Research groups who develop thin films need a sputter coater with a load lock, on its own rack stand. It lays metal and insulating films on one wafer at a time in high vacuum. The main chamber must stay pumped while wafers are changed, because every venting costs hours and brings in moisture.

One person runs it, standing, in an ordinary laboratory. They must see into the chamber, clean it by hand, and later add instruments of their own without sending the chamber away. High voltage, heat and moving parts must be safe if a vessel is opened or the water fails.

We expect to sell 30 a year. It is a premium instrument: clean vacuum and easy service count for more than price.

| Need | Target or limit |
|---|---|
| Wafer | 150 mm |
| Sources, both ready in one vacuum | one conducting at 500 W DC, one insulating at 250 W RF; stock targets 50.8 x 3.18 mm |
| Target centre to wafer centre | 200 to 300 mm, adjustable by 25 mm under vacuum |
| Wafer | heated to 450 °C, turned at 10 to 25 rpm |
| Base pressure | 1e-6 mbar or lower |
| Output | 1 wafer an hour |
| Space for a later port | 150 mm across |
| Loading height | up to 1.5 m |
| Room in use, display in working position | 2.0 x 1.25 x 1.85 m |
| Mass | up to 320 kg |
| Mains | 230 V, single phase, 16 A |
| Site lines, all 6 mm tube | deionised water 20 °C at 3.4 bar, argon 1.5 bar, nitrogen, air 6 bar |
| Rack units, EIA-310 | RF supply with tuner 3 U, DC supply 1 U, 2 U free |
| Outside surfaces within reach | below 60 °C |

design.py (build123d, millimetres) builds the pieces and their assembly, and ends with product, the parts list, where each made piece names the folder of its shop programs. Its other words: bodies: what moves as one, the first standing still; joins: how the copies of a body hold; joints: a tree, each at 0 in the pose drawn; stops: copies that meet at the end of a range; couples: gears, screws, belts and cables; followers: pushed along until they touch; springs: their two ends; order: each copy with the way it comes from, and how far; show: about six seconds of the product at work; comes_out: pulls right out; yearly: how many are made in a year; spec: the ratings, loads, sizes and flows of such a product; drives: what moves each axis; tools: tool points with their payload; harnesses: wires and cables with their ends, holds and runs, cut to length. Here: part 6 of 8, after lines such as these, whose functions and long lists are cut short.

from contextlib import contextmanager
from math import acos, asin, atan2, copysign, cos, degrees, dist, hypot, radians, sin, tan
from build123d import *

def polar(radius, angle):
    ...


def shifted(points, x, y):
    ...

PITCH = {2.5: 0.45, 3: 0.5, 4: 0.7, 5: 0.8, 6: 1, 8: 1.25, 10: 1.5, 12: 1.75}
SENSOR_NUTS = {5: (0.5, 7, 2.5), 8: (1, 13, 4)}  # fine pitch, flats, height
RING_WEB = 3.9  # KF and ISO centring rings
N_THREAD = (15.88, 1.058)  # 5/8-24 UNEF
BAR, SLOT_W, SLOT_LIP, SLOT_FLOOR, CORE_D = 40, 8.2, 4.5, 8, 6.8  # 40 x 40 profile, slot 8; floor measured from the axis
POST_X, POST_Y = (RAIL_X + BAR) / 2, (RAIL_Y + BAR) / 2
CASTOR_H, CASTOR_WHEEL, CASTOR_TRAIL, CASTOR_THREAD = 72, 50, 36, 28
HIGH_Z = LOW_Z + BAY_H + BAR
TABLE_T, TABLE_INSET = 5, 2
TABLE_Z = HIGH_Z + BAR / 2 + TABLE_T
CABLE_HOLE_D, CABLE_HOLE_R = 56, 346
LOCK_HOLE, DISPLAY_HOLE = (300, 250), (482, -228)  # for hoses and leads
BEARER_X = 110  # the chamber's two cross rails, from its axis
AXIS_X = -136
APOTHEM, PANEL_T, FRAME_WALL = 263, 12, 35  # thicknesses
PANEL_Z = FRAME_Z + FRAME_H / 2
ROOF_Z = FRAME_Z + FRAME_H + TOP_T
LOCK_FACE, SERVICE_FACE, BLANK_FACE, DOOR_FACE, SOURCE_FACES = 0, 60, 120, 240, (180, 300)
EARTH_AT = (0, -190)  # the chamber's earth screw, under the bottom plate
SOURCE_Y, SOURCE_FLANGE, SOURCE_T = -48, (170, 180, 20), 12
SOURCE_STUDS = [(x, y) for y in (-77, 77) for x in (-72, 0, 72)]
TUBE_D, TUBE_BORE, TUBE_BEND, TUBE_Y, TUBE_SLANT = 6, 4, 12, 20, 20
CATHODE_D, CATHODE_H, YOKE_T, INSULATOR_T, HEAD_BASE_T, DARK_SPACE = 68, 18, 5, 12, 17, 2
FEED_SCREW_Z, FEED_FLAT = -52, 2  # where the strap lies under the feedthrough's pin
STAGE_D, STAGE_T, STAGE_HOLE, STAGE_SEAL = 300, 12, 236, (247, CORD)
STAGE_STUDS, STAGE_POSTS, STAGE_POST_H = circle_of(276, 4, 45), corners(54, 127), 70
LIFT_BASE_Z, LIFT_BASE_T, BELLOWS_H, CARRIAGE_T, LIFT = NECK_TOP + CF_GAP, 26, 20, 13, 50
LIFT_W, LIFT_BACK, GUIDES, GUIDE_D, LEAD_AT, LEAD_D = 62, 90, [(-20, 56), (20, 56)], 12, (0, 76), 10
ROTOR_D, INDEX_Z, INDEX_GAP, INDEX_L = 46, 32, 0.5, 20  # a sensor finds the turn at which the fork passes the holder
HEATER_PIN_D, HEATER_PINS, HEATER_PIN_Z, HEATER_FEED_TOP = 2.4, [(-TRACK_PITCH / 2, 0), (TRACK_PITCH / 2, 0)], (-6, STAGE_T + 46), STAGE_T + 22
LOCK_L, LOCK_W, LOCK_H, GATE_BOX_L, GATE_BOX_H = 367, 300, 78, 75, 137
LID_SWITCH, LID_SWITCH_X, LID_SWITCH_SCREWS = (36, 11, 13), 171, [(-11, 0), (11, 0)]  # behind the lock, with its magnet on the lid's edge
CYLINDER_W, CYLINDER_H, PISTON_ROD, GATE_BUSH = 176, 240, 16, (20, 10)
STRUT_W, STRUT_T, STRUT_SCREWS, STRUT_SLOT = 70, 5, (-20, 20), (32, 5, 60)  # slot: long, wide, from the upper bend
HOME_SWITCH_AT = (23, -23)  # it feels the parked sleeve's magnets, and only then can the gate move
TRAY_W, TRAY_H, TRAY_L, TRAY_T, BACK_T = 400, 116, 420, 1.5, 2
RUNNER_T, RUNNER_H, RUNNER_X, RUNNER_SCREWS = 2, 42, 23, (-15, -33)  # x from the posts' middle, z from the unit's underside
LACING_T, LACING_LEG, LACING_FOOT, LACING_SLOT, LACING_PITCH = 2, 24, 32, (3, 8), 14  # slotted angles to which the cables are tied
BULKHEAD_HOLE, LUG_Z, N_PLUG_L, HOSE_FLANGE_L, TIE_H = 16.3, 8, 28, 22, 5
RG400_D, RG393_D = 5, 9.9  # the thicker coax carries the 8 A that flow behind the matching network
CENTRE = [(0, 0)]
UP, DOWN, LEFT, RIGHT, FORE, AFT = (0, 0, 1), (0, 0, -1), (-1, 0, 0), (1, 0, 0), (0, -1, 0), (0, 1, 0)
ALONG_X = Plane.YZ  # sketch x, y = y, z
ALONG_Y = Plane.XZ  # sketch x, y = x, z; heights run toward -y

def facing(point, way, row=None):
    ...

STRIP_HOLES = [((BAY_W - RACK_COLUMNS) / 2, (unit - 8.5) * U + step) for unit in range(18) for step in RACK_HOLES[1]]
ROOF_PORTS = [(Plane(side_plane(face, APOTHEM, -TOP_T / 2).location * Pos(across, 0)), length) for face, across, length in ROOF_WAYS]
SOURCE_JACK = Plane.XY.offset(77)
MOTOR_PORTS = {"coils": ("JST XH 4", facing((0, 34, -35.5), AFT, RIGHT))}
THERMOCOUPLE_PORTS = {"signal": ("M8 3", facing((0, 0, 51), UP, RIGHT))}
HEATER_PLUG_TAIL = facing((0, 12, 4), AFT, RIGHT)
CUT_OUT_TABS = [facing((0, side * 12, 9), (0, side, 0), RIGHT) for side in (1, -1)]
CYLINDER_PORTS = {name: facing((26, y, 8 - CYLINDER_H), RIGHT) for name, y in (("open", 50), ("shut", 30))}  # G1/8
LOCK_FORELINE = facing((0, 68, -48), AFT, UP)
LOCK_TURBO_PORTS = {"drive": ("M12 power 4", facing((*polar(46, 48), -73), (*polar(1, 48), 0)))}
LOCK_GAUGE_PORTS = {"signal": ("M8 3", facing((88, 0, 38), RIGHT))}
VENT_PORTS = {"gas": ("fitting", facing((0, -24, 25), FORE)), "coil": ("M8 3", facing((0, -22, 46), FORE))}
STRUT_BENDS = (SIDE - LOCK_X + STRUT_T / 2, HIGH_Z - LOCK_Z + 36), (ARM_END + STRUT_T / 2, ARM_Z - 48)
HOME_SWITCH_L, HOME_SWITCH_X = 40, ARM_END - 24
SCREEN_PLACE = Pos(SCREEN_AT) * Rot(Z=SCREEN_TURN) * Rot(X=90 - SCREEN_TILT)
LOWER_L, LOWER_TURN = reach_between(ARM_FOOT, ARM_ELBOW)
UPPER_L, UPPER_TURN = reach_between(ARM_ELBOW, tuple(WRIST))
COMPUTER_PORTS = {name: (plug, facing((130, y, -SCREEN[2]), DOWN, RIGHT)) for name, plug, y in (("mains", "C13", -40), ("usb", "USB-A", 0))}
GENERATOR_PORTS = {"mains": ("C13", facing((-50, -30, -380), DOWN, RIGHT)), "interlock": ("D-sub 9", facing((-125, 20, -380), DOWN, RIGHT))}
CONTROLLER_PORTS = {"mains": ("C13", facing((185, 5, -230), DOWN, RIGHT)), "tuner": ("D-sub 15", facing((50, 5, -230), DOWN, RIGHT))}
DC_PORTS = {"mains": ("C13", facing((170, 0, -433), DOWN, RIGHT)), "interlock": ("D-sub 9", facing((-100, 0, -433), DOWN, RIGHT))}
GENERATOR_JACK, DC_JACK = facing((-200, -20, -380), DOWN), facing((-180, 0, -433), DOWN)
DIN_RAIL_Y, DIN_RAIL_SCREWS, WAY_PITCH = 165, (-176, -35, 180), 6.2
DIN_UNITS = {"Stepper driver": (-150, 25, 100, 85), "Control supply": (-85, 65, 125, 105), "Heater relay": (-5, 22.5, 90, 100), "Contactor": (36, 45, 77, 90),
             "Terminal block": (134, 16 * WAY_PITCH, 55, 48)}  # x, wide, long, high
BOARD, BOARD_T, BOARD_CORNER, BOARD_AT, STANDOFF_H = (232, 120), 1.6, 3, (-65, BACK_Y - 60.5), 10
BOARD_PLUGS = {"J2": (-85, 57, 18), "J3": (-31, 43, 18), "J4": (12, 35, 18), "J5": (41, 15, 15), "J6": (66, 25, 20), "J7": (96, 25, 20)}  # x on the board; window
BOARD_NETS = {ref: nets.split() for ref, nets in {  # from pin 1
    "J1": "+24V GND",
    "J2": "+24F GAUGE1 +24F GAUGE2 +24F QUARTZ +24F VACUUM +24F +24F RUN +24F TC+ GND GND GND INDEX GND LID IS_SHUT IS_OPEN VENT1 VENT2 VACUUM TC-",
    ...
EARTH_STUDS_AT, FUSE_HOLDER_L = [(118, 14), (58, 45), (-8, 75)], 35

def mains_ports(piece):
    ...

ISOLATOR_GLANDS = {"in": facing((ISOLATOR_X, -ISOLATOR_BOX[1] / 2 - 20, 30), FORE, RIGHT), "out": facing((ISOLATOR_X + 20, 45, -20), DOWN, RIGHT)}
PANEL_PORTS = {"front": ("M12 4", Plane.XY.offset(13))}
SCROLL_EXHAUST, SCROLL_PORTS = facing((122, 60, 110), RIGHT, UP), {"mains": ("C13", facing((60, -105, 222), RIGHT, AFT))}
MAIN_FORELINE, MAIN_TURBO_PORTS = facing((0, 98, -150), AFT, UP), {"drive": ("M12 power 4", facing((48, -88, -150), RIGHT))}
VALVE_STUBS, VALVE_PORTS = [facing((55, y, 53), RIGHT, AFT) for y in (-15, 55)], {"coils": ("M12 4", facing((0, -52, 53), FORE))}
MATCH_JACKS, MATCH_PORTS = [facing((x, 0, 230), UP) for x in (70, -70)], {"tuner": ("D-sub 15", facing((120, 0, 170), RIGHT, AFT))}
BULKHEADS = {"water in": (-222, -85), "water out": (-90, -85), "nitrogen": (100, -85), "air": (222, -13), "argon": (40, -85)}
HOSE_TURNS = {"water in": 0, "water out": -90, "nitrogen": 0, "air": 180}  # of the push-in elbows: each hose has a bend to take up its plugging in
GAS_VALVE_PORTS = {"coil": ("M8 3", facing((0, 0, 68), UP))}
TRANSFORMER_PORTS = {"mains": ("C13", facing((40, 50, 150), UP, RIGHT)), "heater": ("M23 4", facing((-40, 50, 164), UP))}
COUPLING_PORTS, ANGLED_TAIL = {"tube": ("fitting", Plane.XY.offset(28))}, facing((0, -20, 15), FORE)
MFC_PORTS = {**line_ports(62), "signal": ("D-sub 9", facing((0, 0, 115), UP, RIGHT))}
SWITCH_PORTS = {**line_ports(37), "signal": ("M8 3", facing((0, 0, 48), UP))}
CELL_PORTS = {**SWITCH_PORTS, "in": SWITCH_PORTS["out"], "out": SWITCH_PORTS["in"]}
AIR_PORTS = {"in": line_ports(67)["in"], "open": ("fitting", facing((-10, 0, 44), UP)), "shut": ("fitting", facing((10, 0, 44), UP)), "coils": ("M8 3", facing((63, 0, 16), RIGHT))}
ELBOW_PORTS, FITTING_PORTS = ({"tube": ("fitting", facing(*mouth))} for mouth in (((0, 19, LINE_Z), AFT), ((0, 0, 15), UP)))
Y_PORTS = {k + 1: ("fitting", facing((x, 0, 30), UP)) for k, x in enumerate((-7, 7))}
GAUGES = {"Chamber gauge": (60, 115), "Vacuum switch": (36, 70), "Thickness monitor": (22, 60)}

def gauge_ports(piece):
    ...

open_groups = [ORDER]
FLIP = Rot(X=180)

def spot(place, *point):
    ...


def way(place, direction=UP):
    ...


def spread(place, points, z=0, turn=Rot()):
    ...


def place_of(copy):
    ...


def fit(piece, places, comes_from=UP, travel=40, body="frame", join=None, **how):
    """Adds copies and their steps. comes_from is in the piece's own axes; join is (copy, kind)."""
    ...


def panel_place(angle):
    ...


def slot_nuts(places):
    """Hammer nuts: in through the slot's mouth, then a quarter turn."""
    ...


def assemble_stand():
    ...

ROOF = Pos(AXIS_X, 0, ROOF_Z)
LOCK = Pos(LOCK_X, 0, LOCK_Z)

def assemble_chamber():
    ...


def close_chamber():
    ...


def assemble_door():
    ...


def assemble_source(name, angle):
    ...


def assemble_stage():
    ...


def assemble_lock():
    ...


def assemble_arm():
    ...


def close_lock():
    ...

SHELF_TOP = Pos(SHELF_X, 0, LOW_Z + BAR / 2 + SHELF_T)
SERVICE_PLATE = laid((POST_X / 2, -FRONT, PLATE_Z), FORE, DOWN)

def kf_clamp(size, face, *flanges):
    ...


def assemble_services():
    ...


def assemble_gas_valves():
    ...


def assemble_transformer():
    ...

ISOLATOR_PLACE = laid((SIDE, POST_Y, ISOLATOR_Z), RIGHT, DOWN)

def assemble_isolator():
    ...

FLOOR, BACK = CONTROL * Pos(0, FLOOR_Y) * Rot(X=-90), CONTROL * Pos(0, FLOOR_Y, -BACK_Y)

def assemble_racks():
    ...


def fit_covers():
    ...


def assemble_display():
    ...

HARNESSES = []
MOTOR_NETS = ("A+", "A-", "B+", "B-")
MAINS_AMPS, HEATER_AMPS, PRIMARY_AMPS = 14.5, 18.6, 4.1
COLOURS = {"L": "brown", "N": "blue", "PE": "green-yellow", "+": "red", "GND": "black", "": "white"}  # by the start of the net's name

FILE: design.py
TUBE, HOSE, COAX = {"kind": "PU hose 6x4", "d": TUBE_D}, {"kind": "grey corrugated stainless vacuum hose DN16", "d": 21}, {"kind": "coax RG400", "d": RG400_D, "amps": 2.5}
HEAVY_COAX = {"kind": "coax RG393", "d": RG393_D, "amps": 8}
THIN_CABLES = {2: 3.4, 3: 3.6, 4: 4}  # cores: across
PANEL_TIES = (-112, 34, 180)  # heights on the service panel
GAS_HOSE, WATER_TUBE = {**TUBE, "kind": "grey corrugated stainless gas hose 6x4 with plain tube ends"}, {**TUBE, "kind": "black PU hose 6x4"}


def end(copy, by, mouth, **more):
    place = place_of(copy) * mouth.location
    return {"on": copy, "by": by, "at": spot(place), "out": way(place), "row": way(place, RIGHT), **more}


def board_end(ref):
    return {"board": "Control board-1", "ref": ref}


def back_end(copy, by, depth, **more):
    return end(copy, by, facing((0, 0, -depth), DOWN, RIGHT), **more)


def terminals(piece, side, z, pitch=10):
    return end(f"{piece}-1", "ferrule", facing((0, side[1] * DIN_UNITS[piece][2] / 2, z), side, RIGHT), pitch=pitch)


def block_ways(side, *ways):
    """Bridged groups: 1 and 2 L, 3 and 4 fused L, 5 and 6 N, 7 to 9 and 10 to 12 L and N behind the contactor, 13 to 16 earth."""
    row = terminals("Terminal block", side, 24, WAY_PITCH)
    x, y, z = row["at"]
    return {**row, "pins": {str(k): [x + WAY_PITCH * (k - 8.5), y, z] for k in ways}}


def lug(stud, out):
    return {"on": stud, "by": "ring M6", "at": spot(place_of(stud), 0, 0, LUG_Z), "out": list(out), "row": way(place_of(stud))}


def n_plug(copy, jack, piece="N plug"):
    plug = fit(piece, place_of(copy) * jack.location, UP, 12)
    return end(copy, "mould", jack.offset(N_PLUG_L), drawn=plug)


def index_plug(out, mate):
    """Either half of the pair at which the index sensor's lead parts when the stage is lifted off."""
    return {"by": "Micro-Fit 3", "at": spot(ROOF, 32, 118, STAGE_T + 12), "out": list(out), "row": list(RIGHT), "mates": mate}


def source_ends(k, piece):
    """Water in and out, argon and power on the first or the second source."""
    ends = {"gas": end(f"Gas union-{k}", "fitting", Plane.XY.offset(24))}
    for name, stem in (("in", f"Quick coupling-{2 * k - 1}"), ("out", f"Quick coupling-{2 * k}")):
        ends[name] = end(fit("Coupling socket", place_of(stem) * Pos(0, 0, 33), UP, 18, join=(stem, "snap")), *COUPLING_PORTS["tube"])
    feed, jack = f"Power feedthrough-{k}", SOURCE_JACK.offset(18).location
    plug = fit(piece, place_of(feed) * jack, UP, 12)
    return {**ends, "power": end(feed, "mould", Plane(jack * ANGLED_TAIL.location), drawn=plug)}


def hose_end(copy, stub):
    face = place_of(copy) * stub.location
    fit("Centring ring KF16", face, UP, 10)
    flange = fit("Hose flange", face * Pos(0, 0, RING_WEB), UP, 10)
    kf_clamp(16, face, flange, copy)
    return end(copy, "fitting", stub.offset(RING_WEB + HOSE_FLANGE_L), drawn=flange)


def tie(host, point, out, along, bundle):
    """A tie mount in a profile's slot, or stuck on a flat face."""
    if host.split("-")[0].endswith(("rail", "post", "Bearer")):
        from_below = {"path": [[10 * v for v in out], [0, 0, -BAR]]} if host.startswith("Bearer") else {}
        mount = fit("Tie block", facing(point, out, way(place_of(host))).location, UP, 30 if host.startswith("Corner") else 10, join=(host, "snap"), **from_below)
    else:
        mount = fit("Tie base", facing(point, out, along).location, UP, 20 + BAR if host == "Table top-1" else 20, join=(host, "glue"))
    return {"tie": mount, "at": spot(place_of(mount), 0, 0, TIE_H + bundle / 2), "along": list(along)}


def floor_tie(x, y, along, bundle):
    return tie("Control cover-1", spot(FLOOR, x, y, 0), UP, along, bundle)


def table_tie(x, y, along, bundle):
    return tie("Table top-1", (x, y, TABLE_Z - TABLE_T), DOWN, along, bundle)


def shelf_tie(x, y, bundle):
    return tie("Pump shelf-1", (x, y, SHELF_TOP.position.Z), UP, FORE, bundle)


def rail_tie(rail, side, at, along, bundle):
    """On one side of a rail, so far from the stand's middle."""
    lengthwise = Vector(way(place_of(rail)))
    return tie(rail, place_of(rail).position + lengthwise * at + Vector(side) * BAR / 2, side, along, bundle)


def runner_tie(runner, y, along, bundle):
    """On the back of a runner's web."""
    x, _, z = spot(place_of(runner), RUNNER_X - RUNNER_T / 2, 0, -RUNNER_H / 2)
    return tie(runner, (x, y, z), way(place_of(runner), LEFT), along, bundle)


def ledge_tie(runner, x, y, along, bundle):
    """On a runner's ledge, behind its rack unit."""
    return tie(runner, (x, y, place_of(runner).position.Z), UP, along, bundle)


def plate_tie(x, y, along, bundle):
    return tie("Service plate-1", spot(SERVICE_PLATE, x, y, 0), FORE, along, bundle)


def bar_tie(bar, x, along, bundle):
    """On a slotted bar, at the bridge nearest to x: upright runs on its hanging leg, level ones on top."""
    place, off = place_of(bar), (LACING_T + bundle) / 2
    bridge = LACING_PITCH * round(spot(place.inverse(), x, 0, 0)[0] / LACING_PITCH)
    y, z = (LACING_LEG / 2 + off, -LACING_LEG / 2) if along[2] else (0, LACING_T / 2 + off)
    return {"tie": bar, "at": spot(place, bridge, y, z), "along": list(along)}


def plug_tie(ref, bundle):
    """It takes the pull off one of the control board's plugs."""
    return bar_tie("Lacing bar-2", POST_X / 2 + BOARD_AT[0] + BOARD_PLUGS[ref][0], AFT, bundle)


def heading(angle, on=Plane.XY):
    """A direction in a plane."""
    return way(on.location, (*polar(1, angle), 0))


def panel_tie(x, y, bundle):
    panel = panel_place(SERVICE_FACE)
    return tie("Service panel-1", spot(panel, x, y, 0), way(panel), UP, bundle)


def roof_tie(x, bundle, radius=183, turn=0):
    """Above the service panel, with x as on the panel."""
    roof = ROOF * Rot(Z=SERVICE_FACE)
    return tie("Top plate-1", spot(roof, radius, x, 0), UP, way(roof * Rot(Z=turn), LEFT), bundle)


def strut_tie(share):
    """Under the strut's slope, a share of the way up."""
    low, high = (Vector(spot(LOCK, x, HOME_SWITCH_AT[0] - 5, z)) for x, z in STRUT_BENDS)
    rise = (high - low).normalized()
    under = Vector(AFT).cross(rise)
    return tie("Arm strut-1", low + (high - low) * share + under * STRUT_T / 2, under, way(Pos(), rise), 4)


def post_tie(post, side, z, along, bundle):
    x, y, _ = spot(place_of(post))
    return tie(post, (x + side[0] * BAR / 2, y + side[1] * BAR / 2, z), side, along, bundle)


def colour(net):
    return next(name for start, name in COLOURS.items() if net.startswith(start))

def wires(mm2, amps, *connections):
    """Each connection reads "net from to"."""
    return [[net, start, finish, f"{mm2} mm2 {colour(net)}", amps] for net, start, finish in map(str.split, connections)]


def cable(kind, nets, amps, pins=(1, 2, 3, 4), far_pins=(1, 2, 3, 4)):
    return {"kind": kind, "cores": [[net, str(near), str(far), colour(net), amps] for net, near, far in zip(nets, pins, far_pins)]}


def thin_cable(nets, *cores):
    return {**cable(f"{len(nets)}x0.25 PUR robot cable", nets, *cores), "d": THIN_CABLES[len(nets)]}


def board_cables(ref, amps, **devices):
    """A sheathed cable to each device, which maps the board connector's pins to its own."""
    return [(thin_cable([BOARD_NETS[ref][pin - 1] for pin in pins], amps, pins, pins.values()), "board", name) for name, pins in devices.items()]


def trunk(ref, joint, amps, links=(), **devices):
    """One multicore cable from the board to a row of splices, and from there a cable to each device. Links are nets that only join devices."""
    cores = sorted({pin for pins in devices.values() for pin in pins} - set(links))
    nets, ways = {pin: BOARD_NETS[ref][pin - 1] for pin in cores}, {pin: k for k, pin in enumerate([*cores, *links], 1)}
    return [(cable(f"{len(cores)}x0.25 cable", nets.values(), amps, cores, ways.values()), "board", joint),
            *[(thin_cable([nets.get(pin, pin) for pin in pins], amps, [ways[pin] for pin in pins], pins.values()), joint, name) for name, pins in devices.items()]]


def splices(point, along, row):
    """Where a trunk's cores are joined to the devices' cables, each under shrink sleeve."""
    return {"by": "splice", "at": list(point), "along": list(along), "row": list(row), "pitch": 1.8}


def harness(name, ends, holds, runs, single=(), cables=(), **how):
    """Laid after the latest step. Each of cables is (cable, from, to)."""
    HARNESSES.append({"name": name, "after": open_groups[-1][-1]["put"][-1], "ends": ends, "holds": holds,
                      "runs": [{"via": run, **how} if how else run for run in runs], "wires": list(single),
                      "cables": [{**kind, "from": start, "to": finish} for kind, start, finish in cables]})


def lead(name, kind, start, via, finish, **how):
    """A harness without branches: one cable, or (mm2, amps, nets) from pin to like pin. via lists lengths, points and ties."""
    holds = {f"tie {k}": item for k, item in enumerate(via) if isinstance(item, dict)}
    layout = name, {"a": start, "b": finish}, holds, [["a", *[f"tie {k}" if isinstance(item, dict) else item for k, item in enumerate(via)], "b"]]
    if isinstance(kind, dict):
        harness(*layout, cables=[(kind, "a", "b")])
    else:
        harness(*layout, wires(*kind[:2], *[f"{net} a.{pin} b.{pin}" for pin, net in enumerate(kind[2], 1)]), **how)


def wire_stage():
    ends = Plane.XY.offset(HEATER_PIN_Z[1] - STAGE_T).location
    plug = fit("Heater plug", place_of("Heater feedthrough-1") * ends, UP, 12, join=("Heater feedthrough-1", "press"))
    lead("Heater tails", (4, HEATER_AMPS, ("H3", "H4")), end("Cut-out-1", "spade 6.3", CUT_OUT_TABS[1], pitch=10), [80],
         end("Heater feedthrough-1", "mould", Plane(ends * HEATER_PLUG_TAIL.location), drawn=plug, pitch=4), cover="braid")


def wire_chassis():
    """230 V: inlet (L), control fuse (L1), contactor (L2), heater relay (L3), outlet fuse (L4). The stop button opens the contactor's coil."""
    harness("Front mains loom",
            {"block": block_ways(FORE, 1, 3, 5, 6, 7, 13), "contactor": terminals("Contactor", FORE, 50),
             "relay": terminals("Heater relay", FORE, 55), "supply": terminals("Control supply", FORE, 55)},
            {"right": floor_tie(110, 66, LEFT, 12), "left": floor_tie(-30, 66, LEFT, 7)},
            [["block", 85, "right", 145, "left", 95, "supply"], ["right", 120, "contactor"], ["left", 95, "relay"]],
            wires(2.5, 12, "L block.1 contactor.1", "N block.5 contactor.2") + wires(2.5, PRIMARY_AMPS, "L2 block.7 relay.1")
            + wires(1.5, 2.6, "L1 block.3 supply.1", "N block.6 supply.2") + wires(1.5, 0, "PE block.13 supply.3"), cover="sleeve")
    harness("Back mains loom",
            {"block": block_ways(AFT, *range(1, 9), *range(10, 17)), "contactor": terminals("Contactor", AFT, 50), "relay": terminals("Heater relay", AFT, 55),
             "inlet": back_end("Mains inlet-1", "spade 6.3", 20, pitch=11), "earth": lug("Earth stud-1", UP), "stud": lug("Earth stud-2", UP),
             **{name: back_end(copy, "spade 6.3", FUSE_HOLDER_L, pitch=10) for name, copy in (("fuse1", "Control fuse-1"), ("fuse2", "Outlet fuse-1"))},
             "outlets": back_end("Switched outlets-1", "spade 6.3", 20, pitch=10), "computer": back_end("Computer outlet-1", "spade 6.3", 20, pitch=10),
             "heater": back_end("Heater socket-1", "lead", 14, pitch=3)},
            {"tie": floor_tie(125, 290, AFT, 17), "back": floor_tie(75, 335, AFT, 9), "units": floor_tie(55, 255, RIGHT, 8)},
            [["block", 105, "tie", 125, "outlets"], ["contactor", 80, "units", 110, "tie"], ["relay", 100, "units"],
             ["tie", 110, "inlet"], ["tie", 200, "earth"], ["tie", 135, "fuse1"], ["tie", 125, "fuse2"],
             ["tie", 80, "back", 130, "computer"], ["back", 110, "heater"], ["back", 115, "stud"]],
            wires(4, MAINS_AMPS, "L inlet.1 block.1", "N inlet.2 block.5") + wires(4, 0, "PE inlet.3 earth.1")
            + wires(2.5, 12, "L2 contactor.1 block.7", "N2 contactor.2 block.10")
            + wires(2.5, 3, "L block.2 fuse1.1") + wires(1.5, 3, "L1 fuse1.2 block.3") + wires(1.5, 0.4, "L1 block.4 computer.1", "N block.6 computer.2")
            + wires(2.5, 7.9, "L2 block.8 fuse2.1", "L4 fuse2.2 outlets.1", "N2 block.11 outlets.2")
            + wires(1.5, PRIMARY_AMPS, "L3 relay.1 heater.1", "N2 block.12 heater.2")
            + wires(2.5, 0, "PE block.13 stud.1", "PE block.14 outlets.3") + wires(1.5, 0, "PE block.15 computer.3", "PE block.16 heater.3"), cover="sleeve")
    lead("24 V feed", (2.5, 15.5, BOARD_NETS["J1"]), terminals("Control supply", AFT, 55), [120], board_end("J1"))
    lead("Driver wires", thin_cable(BOARD_NETS["J9"], 1.3), board_end("J9"), [115], terminals("Stepper driver", AFT, 25, 5))
    lead("Motor wires", thin_cable(MOTOR_NETS, 2), terminals("Stepper driver", AFT, 50, 5), [110, tie("Control wall-2", spot(FLOOR, TRAY_T - TRAY_W / 2, 310, 65), RIGHT, AFT, 4), 120],
         back_end("Panel socket-1", "lead", 14, pitch=2))
    lead("Fan lead", (0.25, 0.1, BOARD_NETS["J10"]), board_end("J10"), [85], end("Fan-1", "lead", facing((-30, 15, 20), LEFT, UP), pitch=1.5))
    harness("Stop loom",
            {"board": board_end("J8"), "stop": back_end("Stop body-1", "ferrule", 45, pitch=10), "coil": terminals("Contactor", AFT, 20),
             "relay": terminals("Heater relay", AFT, 20)},
            {"back": floor_tie(-35, 268, FORE, 7), "middle": floor_tie(-35, 205, FORE, 4), "front": floor_tie(-35, 110, FORE, 4), "button": floor_tie(45, 22, RIGHT, 4)},
            [["board", 95, "back", 64, "middle", 100, "front", 145, spot(FLOOR, -20, 66, 25), "button", 130, "stop"], ["back", 105, "coil"], ["back", 70, "relay"]],
            cables=board_cables("J8", 0.2, stop={1: 1, 2: 2}, coil={3: 1, 4: 2}, relay={5: 1, 6: 2}))


def plumb_stand():
    lead("Chamber foreline", HOSE, hose_end("Main turbo-1", MAIN_FORELINE), [500, [-70, 225, 620]], hose_end("Foreline valves-1", VALVE_STUBS[0]))
    lead("Lock foreline", HOSE, hose_end("Lock turbo-1", LOCK_FORELINE), [1245, [320, 205, 1170], [*LOCK_HOLE, TABLE_Z], [230, 270, 560]],
         hose_end("Foreline valves-1", VALVE_STUBS[1]))
    exhaust = place_of("Scroll pump-1") * SCROLL_EXHAUST.location
    fit("Centring ring KF16", exhaust, UP, 10)
    kf_clamp(16, exhaust, fit("Exhaust silencer", exhaust * Pos(0, 0, RING_WEB), UP, 10), "Scroll pump-1")
    site = {name: end(f"Bulkhead union-{k}", *ELBOW_PORTS["tube"]) for k, name in enumerate(HOSE_TURNS, 1)}
    manifold = {k: end(f"Tube fitting-{k}", *FITTING_PORTS["tube"]) for k in range(1, 7)}
    roof = fit("Tube fitting", [ROOF * mouth.location for mouth, _ in ROOF_PORTS[:2]], UP, 8)
    harness("Water in",
            {"site": site["water in"], "manifold": manifold[1], **{name: end(fitting, *FITTING_PORTS["tube"]) for name, fitting in zip(("in", "out"), roof)}},
            {"plate": plate_tie(BULKHEADS["water in"][0], 70, UP, 11), **{f"post {k}": post_tie("Centre post-2", AFT, z, UP, 11) for k, z in enumerate((480, 600, 720))},
             "top": post_tie("Centre post-2", RIGHT, 850, heading(125, ALONG_X), 11),
             **{f"{name} {k}": panel_tie(x, y, 6) for name, x in (("in", 120), ("out", -120)) for k, y in enumerate((-70, 20, 110))}},
            [["site", 145, "plate", 195, [45, 372, 375], "post 0", 121, "post 1", 121, "post 2", 150, [28, 398, 785], "top"], ["manifold", 165, [65, 378, 205], "plate"],
             ["top", 345, [28, 318, TABLE_Z], "in 0", 91, "in 1", 91, "in 2", 135, "in"], ["top", 355, [57, 305, TABLE_Z], "out 0", 91, "out 1", 91, "out 2", 135, "out"]],
            cables=[(WATER_TUBE, "site", "in"), (WATER_TUBE, "out", "manifold")])
    lead("Water return", WATER_TUBE, manifold[2], [105, [146, 378, 205]], end("Flow switch-1", *SWITCH_PORTS["in"]))
    lead("Water link", WATER_TUBE, end("Flow switch-1", *SWITCH_PORTS["out"]), [110], end("Conductivity switch-1", *CELL_PORTS["in"]))
    lead("Water out", WATER_TUBE, end("Conductivity switch-1", *CELL_PORTS["out"]), [110], site["water out"])
    lead("Air in", TUBE, site["air"], [130], end("Air valve-1", *AIR_PORTS["in"]))
    lead("Argon feed", GAS_HOSE, end("Flow controller-1", *MFC_PORTS["out"]),
         [370, post_tie("Centre post-2", FORE, 450, LEFT, 6), 125, post_tie("Centre post-2", LEFT, 550, UP, 6), 141, post_tie("Centre post-2", LEFT, 690, UP, 6),
          141, post_tie("Centre post-2", LEFT, 830, UP, 6), 135, rail_tie("Bearer-1", LEFT, 305, heading(120, ALONG_X), 6), 130, rail_tie("Bearer-1", LEFT, 190, FORE, 6),
          121, rail_tie("Bearer-1", LEFT, 70, FORE, 6), 141, rail_tie("Bearer-1", LEFT, -70, FORE, 6), 145, table_tie(-72, -205, heading(240), 6), 150],
         end("Gas fitting-1", *FITTING_PORTS["tube"]))
    fittings = fit("Tube fitting", [place_of("Gate cylinder-1") * mouth.location for mouth in CYLINDER_PORTS.values()])
    harness("Vent and air tubes",
            {"first": end("Y fitting-1", *Y_PORTS[1]), "second": end("Y fitting-1", *Y_PORTS[2]), "chamber": end("Vent valve-1", *VENT_PORTS["gas"]),
             "lock": end("Vent valve-2", *VENT_PORTS["gas"]), **{f"valve {port}": end("Air valve-1", *AIR_PORTS[port]) for port in CYLINDER_PORTS},
             **{port: end(fitting, *FITTING_PORTS["tube"]) for port, fitting in zip(CYLINDER_PORTS, fittings)}},
            {"plate": plate_tie(BULKHEADS["nitrogen"][0], 90, UP, 11), **{f"post {k}": post_tie("Corner post-3", LEFT, 340 + 125 * k, UP, 14) for k in range(5)},
             "corner": rail_tie("Long rail-4", DOWN, 430, LEFT, 14), "rail": rail_tie("Long rail-4", FORE, 330, LEFT, 11), "far": rail_tie("Long rail-4", FORE, 185, LEFT, 6),
             "back": table_tie(380, 290, FORE, 11), "middle": table_tie(380, 150, FORE, 11), "table": table_tie(320, 50, LEFT, 11)},
            [["valve open", 140, "post 0", 126, "post 1", 126, "post 2", 126, "post 3", 126, "post 4", 105, "corner", 130, "back", 141, "middle", 135, "table", 120, "open"],
             ["valve shut", 135, "post 0"], ["table", 120, "shut"], ["first", 135, "plate", 310, "post 2"], ["second", 135, "plate"],
             ["corner", 125, "rail", 146, "far", 380, [45, 315, TABLE_Z], "chamber"], ["rail", 460, [290, 275, TABLE_Z], "lock"]],
            cables=[(TUBE, "first", "chamber"), (TUBE, "second", "lock"), *[(TUBE, f"valve {port}", port) for port in CYLINDER_PORTS]])


def wire_stand():
    beam = Pos(AXIS_X + BEARER_X, 0, HIGH_Z - BAR / 2)
    feet = spread(beam, [(0, 70), (0, EARTH_AT[1])], 0, FLIP * Rot(Z=90))
    slot_nuts(feet)
    back, front, chamber = fit("Earth stud", feet + [Pos(AXIS_X, 0, TABLE_Z) * Pos(*EARTH_AT) * FLIP], UP, 80)
    lead("Frame earth", (6, 0, ["PE"]), lug("Earth stud-3", UP), [325, [150, 105, 920]], lug(back, RIGHT))
    lead("Chamber earth", (6, 0, ["PE"]), lug(front, LEFT), [105], lug(chamber, RIGHT))

    reed = "lead", facing((0, 0, -12), DOWN, RIGHT)
    lift = tie("Lift base-1", spot(ROOF, LIFT_W / 2, 50, LIFT_BASE_Z + LIFT_BASE_T / 2), RIGHT, FORE, 4)
    harness("Chamber loom",
            {"board": board_end("J2"), **{name: end(f"{piece}-1", *gauge_ports(piece)["signal"]) for name, piece in zip(("gauge", "switch", "quartz"), GAUGES)},
             "pirani": end("Lock gauge-1", *LOCK_GAUGE_PORTS["signal"]), "vent1": end("Vent valve-1", *VENT_PORTS["coil"]), "vent2": end("Vent valve-2", *VENT_PORTS["coil"]),
             "pumped": end("Vacuum switch-2", *gauge_ports("Vacuum switch")["signal"], keyed="label LOCK VAC"),
             "shut": end("Reed switch-1", *reed, pitch=1.5), "open": end("Reed switch-2", *reed, pitch=1.5),
             "lid": end("Lid switch-1", "lead", facing((0, -LID_SWITCH[1] / 2, LID_SWITCH[2] / 2), FORE, RIGHT), pitch=1.5),
             "stage": end("Thermocouple feedthrough-1", *THERMOCOUPLE_PORTS["signal"], exit=[0.8, 0.6, 0]),
             "index": index_plug(AFT, "Index lead.b"), "lock joint": splices((205, 150, TABLE_Z + 10), heading(230), heading(140)),
             "joint": splices(spot(panel_place(SERVICE_FACE), 4, PANEL_TIES[0] - 60, 12), UP, heading(SERVICE_FACE + 90))},
            {"plug": plug_tie("J2", 14), "bar": bar_tie("Table bar-1", 112, UP, 14), "hole": table_tie(85, 280, heading(150), 10),
             **{name: panel_tie(0, y, bundle) for name, y, bundle in zip(("panel", "middle", "upper"), PANEL_TIES, (9, 8, 6))}, "roof": roof_tie(0, 6), "lift": lift,
             "table": table_tie(210, 245, RIGHT, 8), "gate": tie("Table top-1", (235, 185, TABLE_Z), UP, heading(230), 8),
             **{name: tie("Gate cylinder-1", spot(place_of("Gate cylinder-1"), 0, CYLINDER_W / 2, z), AFT, UP, 7) for name, z in (("foot", -185), ("head", -40))},
             "box": tie("Lock body-1", spot(LOCK, 60, LOCK_W / 2, -122), AFT, heading(30, ALONG_Y), 6),
             "lock": tie("Lock body-1", spot(LOCK, 180, 130, -LOCK_H), DOWN, RIGHT, 4)},
            [["board", 71, "plug", 140, "bar", 120, "hole", 145, [32, 286, TABLE_Z], "joint", 63, "panel"],
             ["panel", 147, "middle", 147, "upper", 150, "roof", 150, "lift", 116, spot(ROOF, 42, 0, 76), "stage"],
             ["panel", 75, "switch"], ["panel", 105, "vent1"], ["middle", 160, "gauge"], ["middle", 90, "quartz"], ["roof", 80, "index"],
             ["bar", 140, "table", 150, [276, 240, TABLE_Z], "gate", 47, "lock joint", 85, "foot", 147, "head", 130, "box", 135, "lock", 130, "pirani"],
             ["foot", 110, "shut"], ["foot", 50, "open"], ["box", 95, "vent2"], ["lock", 120, "lid"], ["lock", 130, "pumped"]],
            cables=[*trunk("J2", "joint", 0.15, gauge={1: 1, 14: 3, 2: 4}, quartz={5: 1, 18: 3, 6: 4}, vent1={9: 4, 22: 3}, switch={11: 1, 24: 4}, index={12: 1, 15: 2, 17: 3}),
                    *trunk("J2", "lock joint", 0.15, ["PUMPED"], pirani={3: 1, 16: 3, 4: 4}, shut={7: 1, 20: 2}, open={7: 1, 21: 2}, vent2={10: 4, 23: 3},
                           pumped={8: 1, "PUMPED": 4}, lid={"PUMPED": 1, 19: 2}),
                    ({**cable("2x0.22 twisted type K extension cable", ("TC+", "TC-"), 0, (13, 25)), "d": 3}, "board", "stage")])
    lead("Index lead", thin_cable(("+24F", "GND", "INDEX"), 0.01), end("Index sensor-1", "lead", Plane.XY.offset(INDEX_L), pitch=1.2),
         [195, spot(ROOF, 45, -45, 140), spot(ROOF, 58, -5, 100), {**lift, "at": spot(place_of(lift["tie"]), 0, -4, TIE_H + 2)}, 85],
         index_plug(FORE, "Chamber loom.index"))
    harness("Services loom",
            {"board": board_end("J3"), "gas": end("Flow controller-1", *MFC_PORTS["signal"]), "water": end("Flow switch-1", *SWITCH_PORTS["signal"]),
             "purity": end("Conductivity switch-1", *CELL_PORTS["signal"], keyed="label uS"), "air": end("Air valve-1", *AIR_PORTS["coils"]), "foreline": end("Foreline valves-1", *VALVE_PORTS["coils"]),
             **{f"argon{k}": end(f"Gas valve-{k}", *GAS_VALVE_PORTS["coil"], keyed=f"label {k}") for k in (1, 2)},
             "joint": splices((30, POST_Y, 625), DOWN, AFT), "argon joint": splices((13, -85, 764), FORE, UP)},
            {"plug": plug_tie("J3", 10), "ledge": ledge_tie("Wide runner-3", 58, 210, heading(150), 10), "rear": ledge_tie("Wide runner-3", 42, 315, AFT, 8),
             **{f"post {k}": post_tie("Centre post-2", RIGHT, 700 - 148 * k, DOWN, 8) for k in range(3)},
             "plate 0": plate_tie(-117, 94, heading(-45, ALONG_Y), 7), "plate 1": plate_tie(3, 96, RIGHT, 6), "plate 2": plate_tie(130, 96, RIGHT, 4),
             "side": tie("Flow controller-1", spot(place_of("Flow controller-1"), 22, 13, 95), LEFT, FORE, 4),
             **{f"runner {k}": runner_tie("Wide runner-3", 130 - 145 * k, FORE, 6) for k in range(3)}},
            [["board", 71, "plug", 140, "ledge", 120, "rear", 140, "post 0", 78, "joint", 80, "post 1", 149, "post 2"],
             ["post 2", 150, [95, 378, 368], "plate 0", 140, [205, 362, 338], "plate 1", 145, [330, 362, 345], "plate 2", 120, "air"],
             ["plate 0", 140, "water"], ["plate 1", 150, "purity"], ["plate 1", 115, "side", 110, "gas"], ["post 1", 535, [0, 300, 490], [-150, 90, 480], "foreline"],
             ["ledge", 125, "runner 0", 146, "runner 1", 73, "argon joint", 80, "runner 2", 360, "argon1"], ["runner 2", 330, "argon2"]],
            cables=[*trunk("J3", "joint", 0.25, ["FLOW"], gas={1: 7, 9: 4, 2: 3, 10: 2}, water={3: 1, "FLOW": 4}, purity={"FLOW": 1, 9: 3, 11: 4},
                           air={4: 1, 5: 3, 12: 4}, foreline={6: 1, 7: 2, 14: 4}),
                    *trunk("J3", "argon joint", 0.25, argon1={8: 4, 13: 3}, argon2={8: 4, 15: 3})])
    harness("Interlock cables",
            {"board": board_end("J4"), "rf": end("RF generator-1", *GENERATOR_PORTS["interlock"], keyed="label RF"),
             "dc": end("DC supply-1", *DC_PORTS["interlock"], keyed="label DC"), "home": end("Home switch-1", "lead", facing((0, -4, HOME_SWITCH_L - 3), FORE, RIGHT), pitch=1.5)},
            {"plug": plug_tie("J4", 8), "low": bar_tie("Lacing bar-1", 162, FORE, 4), "bar": bar_tie("Table bar-1", 209, UP, 4),
             "under": rail_tie("Long rail-4", DOWN, 235, heading(60), 4), "table": table_tie(209, 285, AFT, 4),
             **{f"back {k}": rail_tie("Long rail-4", AFT, 350 + 140 * k, RIGHT, 4) for k in range(2)},
             **{f"side {k}": rail_tie("Top side rail-2", RIGHT, 340 - 130 * k, FORE, 4) for k in range(3)}, **{f"strut {k}": strut_tie(0.12 + 0.2 * k) for k in range(5)}},
            [["board", 150, "rf"], ["plug", 245, "low", 69, "dc"],
             ["board", 72, "plug", 145, "bar", 115, "table", 105, "under", 135, "back 0", 141, "back 1", 130, "side 0", 131, "side 1", 131, "side 2",
              135, "strut 0", 147, "strut 1", 147, "strut 2", 147, "strut 3", 147, "strut 4", 88, "home"]],
            cables=[(cable("2x0.25 cable", ("RF_A", "RF_B"), 0.01, (1, 6)), "board", "rf"), (cable("2x0.25 cable", ("DC_A", "DC_B"), 0.01, (4, 9)), "board", "dc"),
                    (cable("2x0.25 cable", ("LID", "HOME"), 0.05, (3, 8)), "board", "home")])
    lead("Main turbo cable", cable("4x1.5 cable", BOARD_NETS["J6"], 7.5), board_end("J6"),
         [101, plug_tie("J6", 8), 140, bar_tie("Table bar-1", 263, UP, 8), 125, table_tie(175, 150, heading(205), 8), 145, table_tie(55, 85, heading(220), 8),
          145, rail_tie("Bearer-1", RIGHT, -40, FORE, 8), 185], end("Main turbo-1", *MAIN_TURBO_PORTS["drive"]))
    lead("Lock turbo cable", cable("4x0.75 cable", BOARD_NETS["J7"], 4.6), {**board_end("J7"), "keyed": "coding key in way 1"},
         [105, plug_tie("J7", 7), 145, bar_tie("Table bar-1", 305, UP, 7), 480, [316, 228, TABLE_Z], [360, 200, 1190]], end("Lock turbo-1", *LOCK_TURBO_PORTS["drive"]))
    low, middle, high = (panel_tie(28, y, 4) for y in PANEL_TIES)
    lead("Motor lead", thin_cable(MOTOR_NETS, 2), end("Panel socket-1", *PANEL_PORTS["front"], keyed="A-coded"),
         [150, bar_tie("Table bar-1", 70, UP, 4), 280, [22, 296, TABLE_Z], low, 147, middle, 147, high, 150, roof_tie(28, 4), 315, [-88, 85, 1480], [-96, -10, 1535]],
         end("Motor case-1", *MOTOR_PORTS["coils"]))
    lead("Tuner cable", {"kind": "15-way screened cable", "d": 7, "amps": 1}, end("Match controller-1", *CONTROLLER_PORTS["tuner"]),
         [315, bar_tie("Lacing bar-1", 300, AFT, 7), 435, post_tie("Centre post-2", FORE, 515, heading(225, ALONG_Y), 7), 570, shelf_tie(-115, 60, 7), 390, [-40, -160, 240]],
         end("Matching network-1", *MATCH_PORTS["tuner"]))
    for outlet, (unit, ports, amps, via) in zip(mains_ports("Switched outlets").values(), (
            ("Match controller", CONTROLLER_PORTS, 0.2, [310]), ("RF generator", GENERATOR_PORTS, 2.6, [275]), ("DC supply", DC_PORTS, 3.9, [320]),
            ("Scroll pump", SCROLL_PORTS, 1.2, [570, [60, 200, 715], runner_tie("Wide runner-1", 150, DOWN, 7), 405, [-60, 40, 360]]))):
        lead(f"{unit} cord", cable("3x1.0 cable", ("L4", "N2", "PE"), amps), end("Switched outlets-1", *outlet), via, end(f"{unit}-1", *ports["mains"]))
    lead("Generator coax", COAX, n_plug("RF generator-1", GENERATOR_JACK.offset(18)),
         [135, runner_tie("Narrow runner-1", 20, FORE, 5), 121, runner_tie("Narrow runner-1", -100, FORE, 5), 515], n_plug("Matching network-1", MATCH_JACKS[1].offset(18)))
    lead("Chassis cord", cable("3x2.5 cable", ("L", "N", "PE"), MAINS_AMPS), end("Mains inlet-1", *mains_ports("Mains inlet")[1]),
         [135, ledge_tie("Wide runner-4", 465, 205, AFT, 9), 121, ledge_tie("Wide runner-4", 465, 325, AFT, 9), 120], end("Isolator-1", "lead", ISOLATOR_GLANDS["out"], pitch=3))
    lead("Supply cord", cable("3x2.5 cable", ("L0", "N0", "PE"), MAINS_AMPS), end("Isolator-1", "lead", ISOLATOR_GLANDS["in"], pitch=3),
         [130], {"by": "open", "at": spot(ISOLATOR_PLACE, 90, -170, 30), "out": list(FORE)})


def connect_sources():
    """Each source's water, argon and power come up through the table's hole below it."""
    water = {k: end(f"Tube fitting-{k}", *FITTING_PORTS["tube"]) for k in range(3, 7)}
    lines = [(WATER_TUBE, "feed", "in"), (WATER_TUBE, "back", "out"), (COAX, "supply", "power")]
    left, right = ({name: spot(panel_place(angle), x, TABLE_Z - PANEL_Z, CABLE_HOLE_R - APOTHEM + out) for name, x, out in
                    (("in", 0, -12), ("out", 14, 4), ("gas", 12, -10), ("power", -12, 12))} for angle in SOURCE_FACES)
    harness("Left source lines",
            {"feed": water[4], "back": water[3], "argon": end("Gas fitting-2", *FITTING_PORTS["tube"]), "supply": n_plug("DC supply-1", DC_JACK.offset(18)), **source_ends(1, "Angled N plug")},
            {"first": post_tie("Centre post-2", FORE, 310, LEFT, 11), "low": rail_tie("Long rail-2", UP, -290, LEFT, 11), "post": post_tie("Corner post-4", RIGHT, 330, UP, 11),
             "high": post_tie("Corner post-4", RIGHT, 700, UP, 11), "last": rail_tie("Top side rail-1", DOWN, 110, FORE, 14),
             "bearer": rail_tie("Bearer-2", LEFT, 60, AFT, 6),
             "ledge": ledge_tie("Wide runner-1", 62, 195, heading(105), 5), "rear": ledge_tie("Wide runner-1", 48, 290, AFT, 5),
             "middle": post_tie("Centre post-2", FORE, 710, LEFT, 5), "beam": rail_tie("Bearer-2", DOWN, 290, LEFT, 5)},
            [["feed", 135, "first", 375, "low", 335, "post", 372, "high", 380, "last", 265, left["in"], "in"], ["back", 145, "first"], ["last", 262, left["out"], "out"],
             ["argon", 275, "bearer", 455, [-400, 240, 905], "last", 315, left["gas"], "gas"],
             ["supply", 115, "ledge", 100, "rear", 150, "middle", 345, "beam", 380, "last", 260, left["power"], "power"]], cables=[*lines, (GAS_HOSE, "argon", "gas")])
    second = source_ends(2, "Heavy angled N plug")
    lead("Right source argon", GAS_HOSE, end("Gas fitting-3", *FITTING_PORTS["tube"]),
         [145, [-195, -352, 904], table_tie(-140, -320, RIGHT, 6), 130, rail_tie("Bearer-1", DOWN, -295, RIGHT, 6), 255, right["gas"]], second.pop("gas"))
    harness("Right source lines",
            {"feed": water[6], "back": water[5], **{name: second[name] for name in ("in", "out")}},
            {"first": shelf_tie(-75, 150, 11), "low": shelf_tie(-75, -150, 11), "post": post_tie("Centre post-1", AFT, 400, UP, 11),
             "high": post_tie("Centre post-1", AFT, 690, UP, 11), "last": post_tie("Centre post-1", AFT, 830, UP, 11)},
            [["feed", 350, "first", 310, "low", 395, "post", 295, "high", 143, "last", 265, right["in"], "in"], ["back", 335, "first"], ["last", 256, right["out"], "out"]],
            cables=lines[:2])
    lead("Right source coax", HEAVY_COAX, n_plug("Matching network-1", MATCH_JACKS[0].offset(18), "Heavy N plug"),
         [320, runner_tie("Wide runner-1", -290, UP, 10), 190, runner_tie("Wide runner-3", -290, UP, 10), 325, right["power"]], second["power"])


def connect_heater():
    """The relay switches the transformer's primary; 48 V goes through the cut-out to the feedthrough."""
    lead("Transformer cable", cable("3x1.0 cable", ("L3", "N2", "PE"), PRIMARY_AMPS), end("Heater socket-1", "M12 power 3", PANEL_PORTS["front"][1], keyed="S-coded"),
         [120, bar_tie("Lacing bar-2", 330, DOWN, 7), 190, bar_tie("Lacing bar-1", 330, DOWN, 7), 330],
         end("Heater transformer-1", *TRANSFORMER_PORTS["mains"], keyed="label HEATER"))
    lead("Heater lead", cable("2x4 silicone cable", ("H1", "H2"), HEATER_AMPS), end("Heater transformer-1", *TRANSFORMER_PORTS["heater"]),
         [485, [14, 265, 560], runner_tie("Narrow runner-1", 270, UP, 10), 141, runner_tie("Wide runner-3", 280, UP, 10), 315, [50, 290, TABLE_Z], panel_tie(-28, -160, 10),
          111, panel_tie(-28, -50, 10), 111, panel_tie(-28, 60, 10), 101, panel_tie(-28, 160, 10),
          140, spot(panel_place(SERVICE_FACE), -38, ROOF_Z - PANEL_Z + 10, 10), roof_tie(-28, 10, 208, -30), 90], end("Cut-out-1", "spade 6.3", CUT_OUT_TABS[0], pitch=10))


def wire_display():
    """Mains and USB run under the lower arm and behind the upper one, with a loop at each joint."""
    lower, upper = place_of("Display lower arm-1"), place_of("Display upper arm-1")
    harness("Computer cables",
            {"outlet": end("Computer outlet-1", *mains_ports("Computer outlet")[1], keyed="label PC"), "board": board_end("J5"),
             **{name: end("Computer-1", *port) for name, port in COMPUTER_PORTS.items()}},
            {"plug": plug_tie("J5", 4), "table": table_tie(478, 90, FORE, 10), "front": table_tie(478, -55, FORE, 10),
             "lower": {"tie": "Display lower arm-1", "at": spot(lower, 130, 0, 149), "along": way(lower, (0.89, 0, 0.45))},
             "upper": {"tie": "Display upper arm-1", "at": spot(upper, UPPER_L / 2, 22, 35), "along": way(upper, (0.92, 0, -0.4))}},
            [["outlet", 255, "table", 146, "front", 400, [DISPLAY_HOLE[0], -170, 905], [*DISPLAY_HOLE, TABLE_Z], "lower", 335, spot(lower, LOWER_L + 40, 10, 240),
              "upper", 375, spot(SCREEN_PLACE, 90, -10, -190), "mains"],
             ["board", 85, "plug", 385, [360, 195, 850], "table"], ["upper", 355, spot(SCREEN_PLACE, 90, 20, -170), "usb"]],
            cables=[(cable("3x0.75 cable", ("L1", "N", "PE"), 0.4), "outlet", "mains"), ({"kind": "USB cable", "d": 4, "amps": 0.1}, "board", "usb")])


assemble_stand()
assemble_chamber()
assemble_lock()
close_chamber()
assemble_door()
assemble_source("left", SOURCE_FACES[0])
assemble_source("right", SOURCE_FACES[1])
assemble_stage()
assemble_arm()
close_lock()
assemble_services()
assemble_gas_valves()
assemble_display()
plumb_stand()
assemble_transformer()
assemble_isolator()
assemble_racks()
wire_stand()
connect_sources()
connect_heater()
wire_display()
fit_covers()


# ================================================================ materials and what is bought
ALUMINIUM, EXTRUDED, SHEET, BRONZE = "aluminium 6061-T6", "aluminium 6063-T6", "aluminium 5052-H32", "bronze CuSn12"
STAINLESS, WELDABLE, GAS_GRADE, MAGNETIC = (f"stainless steel {grade}" for grade in ("304", "304L", "316L", "430"))
GALVANISED = "galvanised steel DX51D"
STEEL, SILVER, PEEK, RAIL_GREY = "stainless steel", "aluminium", "#c2b294 plastic", "light grey plastic"
BLACK, DEEP_BLACK = "#28272b anodised", "#1b1b1d anodised"  # vacuum faces are masked and stay bare
JET, POWDER = "#1b1b1d paint", "#302e33 paint"
CASTOR = "levelling castor with ratchet, wheel 50, M12 stem, 250 kg"
COUPLING = "quick-release water coupling stem for 6 mm tube"
MAGNET_COUPLING = "SmCo coupling magnet, four poles, with a key slot across its north poles"
STEPPER = "stepper motor NEMA 23 x 41, 24 V 2 A, 0.55 N m"
AIR_CYLINDER = "flat air cylinder, bore 63, stroke 63, long stainless rod tapped M6, with two reed switches 24 V"
SMALL_TURBO = "turbomolecular pump 70 L/s, ISO-K 63, with drive 24 V 110 W, fan and vent valve"
LARGE_TURBO = "turbomolecular pump 300 L/s, ISO-F 100, with inlet screen, fan and drive 24 V 180 W"
ISOLATOR = "enclosed two-pole isolator and circuit breaker 230 V C16, padlockable rotary handle, two cable glands"
VACUUM_BEARING = "BEARING 6801 stainless, open, dry WS2 film for vacuum, clearance C4"
STOP_BUTTON = "emergency stop button 22 mm, twist release, 24 V 2 A"
GENERATOR = "RF generator 13.56 MHz 300 W, 230 V, half rack"
MATCH_CONTROLLER = "matching network controller 230 V 30 W, half rack"
DC_SUPPLY = "DC supply 600 V 1.3 A, 230 V, 1 U"
DISPLAY_ARM = "gas-spring display arm with friction joints, VESA 100"
COMPUTER = "all-in-one computer 24 inch, 230 V 90 W"


def thread(male, d, start, end, pitch=None):
    return {"male": male, "d": d, "pitch": pitch or PITCH[d], "from": list(start), "to": list(end)}


def tapped_at(d, points, z0, z1):
    return [thread(False, d, (x, y, z0), (x, y, z1)) for x, y in points]


def sensor_thread(male, d, length):
    return thread(male, d, (0, 0, 0), (0, 0, length), SENSOR_NUTS[d][0])


def n_threads(*jacks):
    return [thread(True, N_THREAD[0], jack.from_local_coords((0, 0, 6)), jack.from_local_coords((0, 0, 16)), N_THREAD[1]) for jack in jacks]


def made(material, finish=STEEL, threads=None):
    return {"material": material, "finish": finish, **({"threads": threads} if threads else {})}

def bought(name, finish, material, grams, threads=None):
    return {"bought": name, "grams": grams, **made(material, finish, threads)}


def standard(name, finish=STEEL):
    return {"bought": name, "finish": finish}


def o_ring(size):
    return {"bought": f"O-ring FKM {size}", "material": "rubber FKM", "finish": "black rubber"}


PIECES = {
    # stand
    "Corner post": made(EXTRUDED, SILVER),
    "Centre post": made(EXTRUDED, SILVER),
    "Long rail": made(EXTRUDED, SILVER),
    "Cross rail": made(EXTRUDED, SILVER),
    "Bearer": made(EXTRUDED, SILVER),
    "Top side rail": made(EXTRUDED, SILVER),
    "End cap": bought("end cap for 40 x 40 profile", "#2e2e31 plastic", "PA6-GF30", 7),
    "Anchor": bought("anchor connector for slot 8", "zinc steel", "steel C45", 14),
    "Slot nut": bought("hammer nut M6, slot 8", "zinc steel", "steel C45", 4, tapped_at(6, CENTRE, -3, -10.5)),
    "Castor body": bought(CASTOR, "#eeeef0 paint", "aluminium A380", 380, [thread(True, 12, (0, 0, CASTOR_H), (0, 0, CASTOR_H + 24))]),
    "Castor wheel": bought(CASTOR, "#38383b plastic", "PA6", 55),
    "Castor pad": bought(CASTOR, "black rubber", "rubber NBR", 15),
    "Castor ratchet": bought(CASTOR, "#e0a818 plastic", "PA6", 8),
    "Rack strip": made(EXTRUDED, SILVER),
    "Wide runner": made(GALVANISED, "zinc steel"),
    "Narrow runner": made(GALVANISED, "zinc steel"),
    "Pump shelf": made(SHEET, "aluminium"),
    "Table top": made(SHEET, "#45434b paint"),
    "Cover block": made(ALUMINIUM, "aluminium"),
    "Side cover": made(SHEET, POWDER),
    "Rack blank 1U": made(SHEET, POWDER),
    "Rack blank 3U": made(SHEET, POWDER),
    "Rack blank 8U": made(SHEET, POWDER),
    # chamber and door
    "Chamber frame": made(ALUMINIUM, "aluminium"),
    "Bottom plate": made(ALUMINIUM, BLACK),
    "Top plate": made(ALUMINIUM, BLACK, tapped_at(5, STAGE_STUDS, 0, -10)),
    "Lock panel": made(ALUMINIUM, BLACK),
    "Service panel": made(ALUMINIUM, BLACK),
    "Blank panel": made(ALUMINIUM, BLACK),
    "Door panel": made(ALUMINIUM, BLACK),
    "Source panel": made(ALUMINIUM, BLACK, tapped_at(5, shifted(SOURCE_STUDS, 0, SOURCE_Y), 0, -8)),
    "Panel O-ring": o_ring("359x3.53"),
    "Plate O-ring": o_ring("482x3.53"),
    "Door O-ring": o_ring("312x3.53"),
    "Peep pane": bought("sight glass 22 x 3", "clear", "borosilicate glass 3.3", 3),
    "Peep ring": made(STAINLESS),
    "Door": made(ALUMINIUM, BLACK),
    "Hinge base": made(STAINLESS),
    "Hinge leaf": made(STAINLESS),
    "Hinge bush": made(BRONZE, "bronze"),
    "Latch base": made(ALUMINIUM, DEEP_BLACK),
    "Latch lever": made(ALUMINIUM, DEEP_BLACK),
    "Latch keeper": made(ALUMINIUM, DEEP_BLACK),
    "Window pane": bought("sight glass 76 x 6", "clear", "borosilicate glass 3.3", 61),
    "Pane cushion": made("PTFE", "white plastic"),
    "Window ring": made(STAINLESS),
    "Window spindle": made(STAINLESS),
    "Spindle bush": made("PEEK", PEEK),
    "Window knob": made(ALUMINIUM, DEEP_BLACK),
    "Window blade": made(STAINLESS),
    "Chamber gauge": bought("full-range vacuum gauge KF25, 24 V 2 W", "#8d8d92 paint", STAINLESS, 650),
    "Vacuum switch": bought("vacuum interlock switch KF25, closes below 10 mbar, 24 V 1 A", STEEL, STAINLESS, 180),
    "Vent valve": bought("solenoid vent valve KF25, orifice 1 mm, 24 V 3 W, shut when off", STEEL, STAINLESS, 190),
    "Relief valve": bought("overpressure relief valve KF25, opens at 0.035 bar", STEEL, STAINLESS, 150),
    "Thickness monitor": bought("quartz thickness monitor 6 MHz on KF25, with transmitter 24 V 1 W", STEEL, STAINLESS, 110),
    # sources
    "Source flange": made(WELDABLE),
    "Head base": made(WELDABLE),
    "Head bracket": made(WELDABLE),
    "Head tube": made(GAS_GRADE),
    "Water inlet tube": made(GAS_GRADE),
    "Water outlet tube": made(GAS_GRADE),
    "Gas tube": made(GAS_GRADE),
    "Quick coupling": bought(COUPLING, STEEL, "stainless steel 316", 25),
    "Coupling sleeve": bought(COUPLING, "#d3202f paint", ALUMINIUM, 4),
    "Coupling socket": bought("self-sealing quick-release socket for 6 mm tube", STEEL, "stainless steel 316", 15),
    "Gas union": bought("compression union for 6 mm tube", STEEL, "stainless steel 316", 22),
    "Cathode": made("copper OFHC", "copper"),
    "Centre magnet": bought("SmCo magnet 12 x 15", "nickel", "samarium cobalt", 14),
    "Ring magnet": bought("SmCo magnet 8 x 15", "nickel", "samarium cobalt", 6),
    "Magnet yoke": made(MAGNETIC, STEEL, tapped_at(4, CENTRE, -CATHODE_H - YOKE_T - 6, 0.5 - CATHODE_H - YOKE_T)),
    "Insulator": made("PEEK", PEEK),
    "Water liner": made("PEEK", PEEK),
    "Water baffle": made("PEEK", PEEK),
    "Stud sleeve": made("PEEK", PEEK),
    "Power stud": made("copper OFHC", "copper", [thread(True, 4, (0, 0, -CATHODE_H - YOKE_T - 6), (0, 0, -CATHODE_H - YOKE_T - 0.5))]),
    "Power strap": made("copper OFHC", "copper"),
    "Strap housing": made(ALUMINIUM, "aluminium"),
    "Strap cover": made(STAINLESS),
    "Pin tube": made(ALUMINIUM, "aluminium"),
    "Target": bought("sputter target 50.8 x 3.18", STEEL, "titanium grade 2", 29),
    "Target clamp": made(STAINLESS),
    "Earth shield": made(STAINLESS),
    "Power feedthrough": bought("power feedthrough with N jack, 1 kV 10 A", STEEL, STAINLESS, 150,
                                [thread(True, 12, (0, 0, 2), (0, 0, -13)), thread(False, 3, (0, -FEED_FLAT, FEED_SCREW_Z), (0, 3.5, FEED_SCREW_Z)), *n_threads(SOURCE_JACK)]),
    "Source gland": made(WELDABLE),
    "Source spindle": made(STAINLESS),
    "Source knob": made(ALUMINIUM, "aluminium"),
    "Source blade": made(STAINLESS),
    "Source O-ring": o_ring("154x3.53"),
    "Bridge handle": bought("bridge handle, holes 94 apart", "#2a2a2d plastic", "PA6-GF30", 35),
    # stage
    "Stage flange": made(ALUMINIUM, BLACK, tapped_at(5, STAGE_POSTS, STAGE_T, STAGE_T - 8.3)),
    "Stage post": made(STAINLESS, STEEL, [thread(True, 5, (0, 0, 0), (0, 0, -7))]),
    "Stage handle": bought("angled handle 116 long", "#2a2a2d plastic", "PA6-GF30", 75),
    "Wafer gland": made(STAINLESS),
    "Wafer spindle": made(STAINLESS),
    "Wafer knob": made(STAINLESS),
    "Wafer blade": made(STAINLESS),
    "Port flange": made(WELDABLE),
    "Thermocouple feedthrough": bought("type K thermocouple feedthrough, weldable", STEEL, WELDABLE, 45),
    "Heater feedthrough": bought("two-pin power feedthrough 500 V 25 A, weldable", STEEL, WELDABLE, 35),
    "Heater terminal": made("nickel alloy 200", "nickel"),
    "Heater element": made("kanthal FeCrAl"),
    "Heater plate": made("ceramic BN", "white plastic"),
    "Heater window": made("quartz glass", "clear"),
    "Heater can": made(STAINLESS),
    "Heat shield": made(STAINLESS),
    "Heater pillar": made(STAINLESS),
    "Heater sleeve": made(STAINLESS),
    "Heater spacer": bought("ceramic spacer 10 x 5.2 x 4", "white plastic", "alumina", 1),
    "Heater plug": bought("shrouded angled push-on plug for two 2.4 mm pins, 60 V 25 A", PEEK, "PEEK", 5),
    "Cut-out": bought("two-pole bimetal cut-out 70 C with reset button, 250 V 25 A", "black plastic", "bakelite", 18),
    "Stage neck": made(WELDABLE, STEEL, [thread(True, 25, (0, 0, 2), (0, 0, -10), 1.5)]),
    "Neck nut": bought("stainless lock nut M25 x 1.5", STEEL, STAINLESS, 22, [thread(False, 25, (0, 0, 0), (0, 0, 7), 1.5)]),
    "Copper gasket": bought("CF40 gasket", "copper", "copper OFHC", 13),
    "Lift base": made(WELDABLE),
    "Bellows": made(GAS_GRADE),
    "Lift carriage": made(WELDABLE),
    "Guide bush": made(BRONZE, "bronze"),
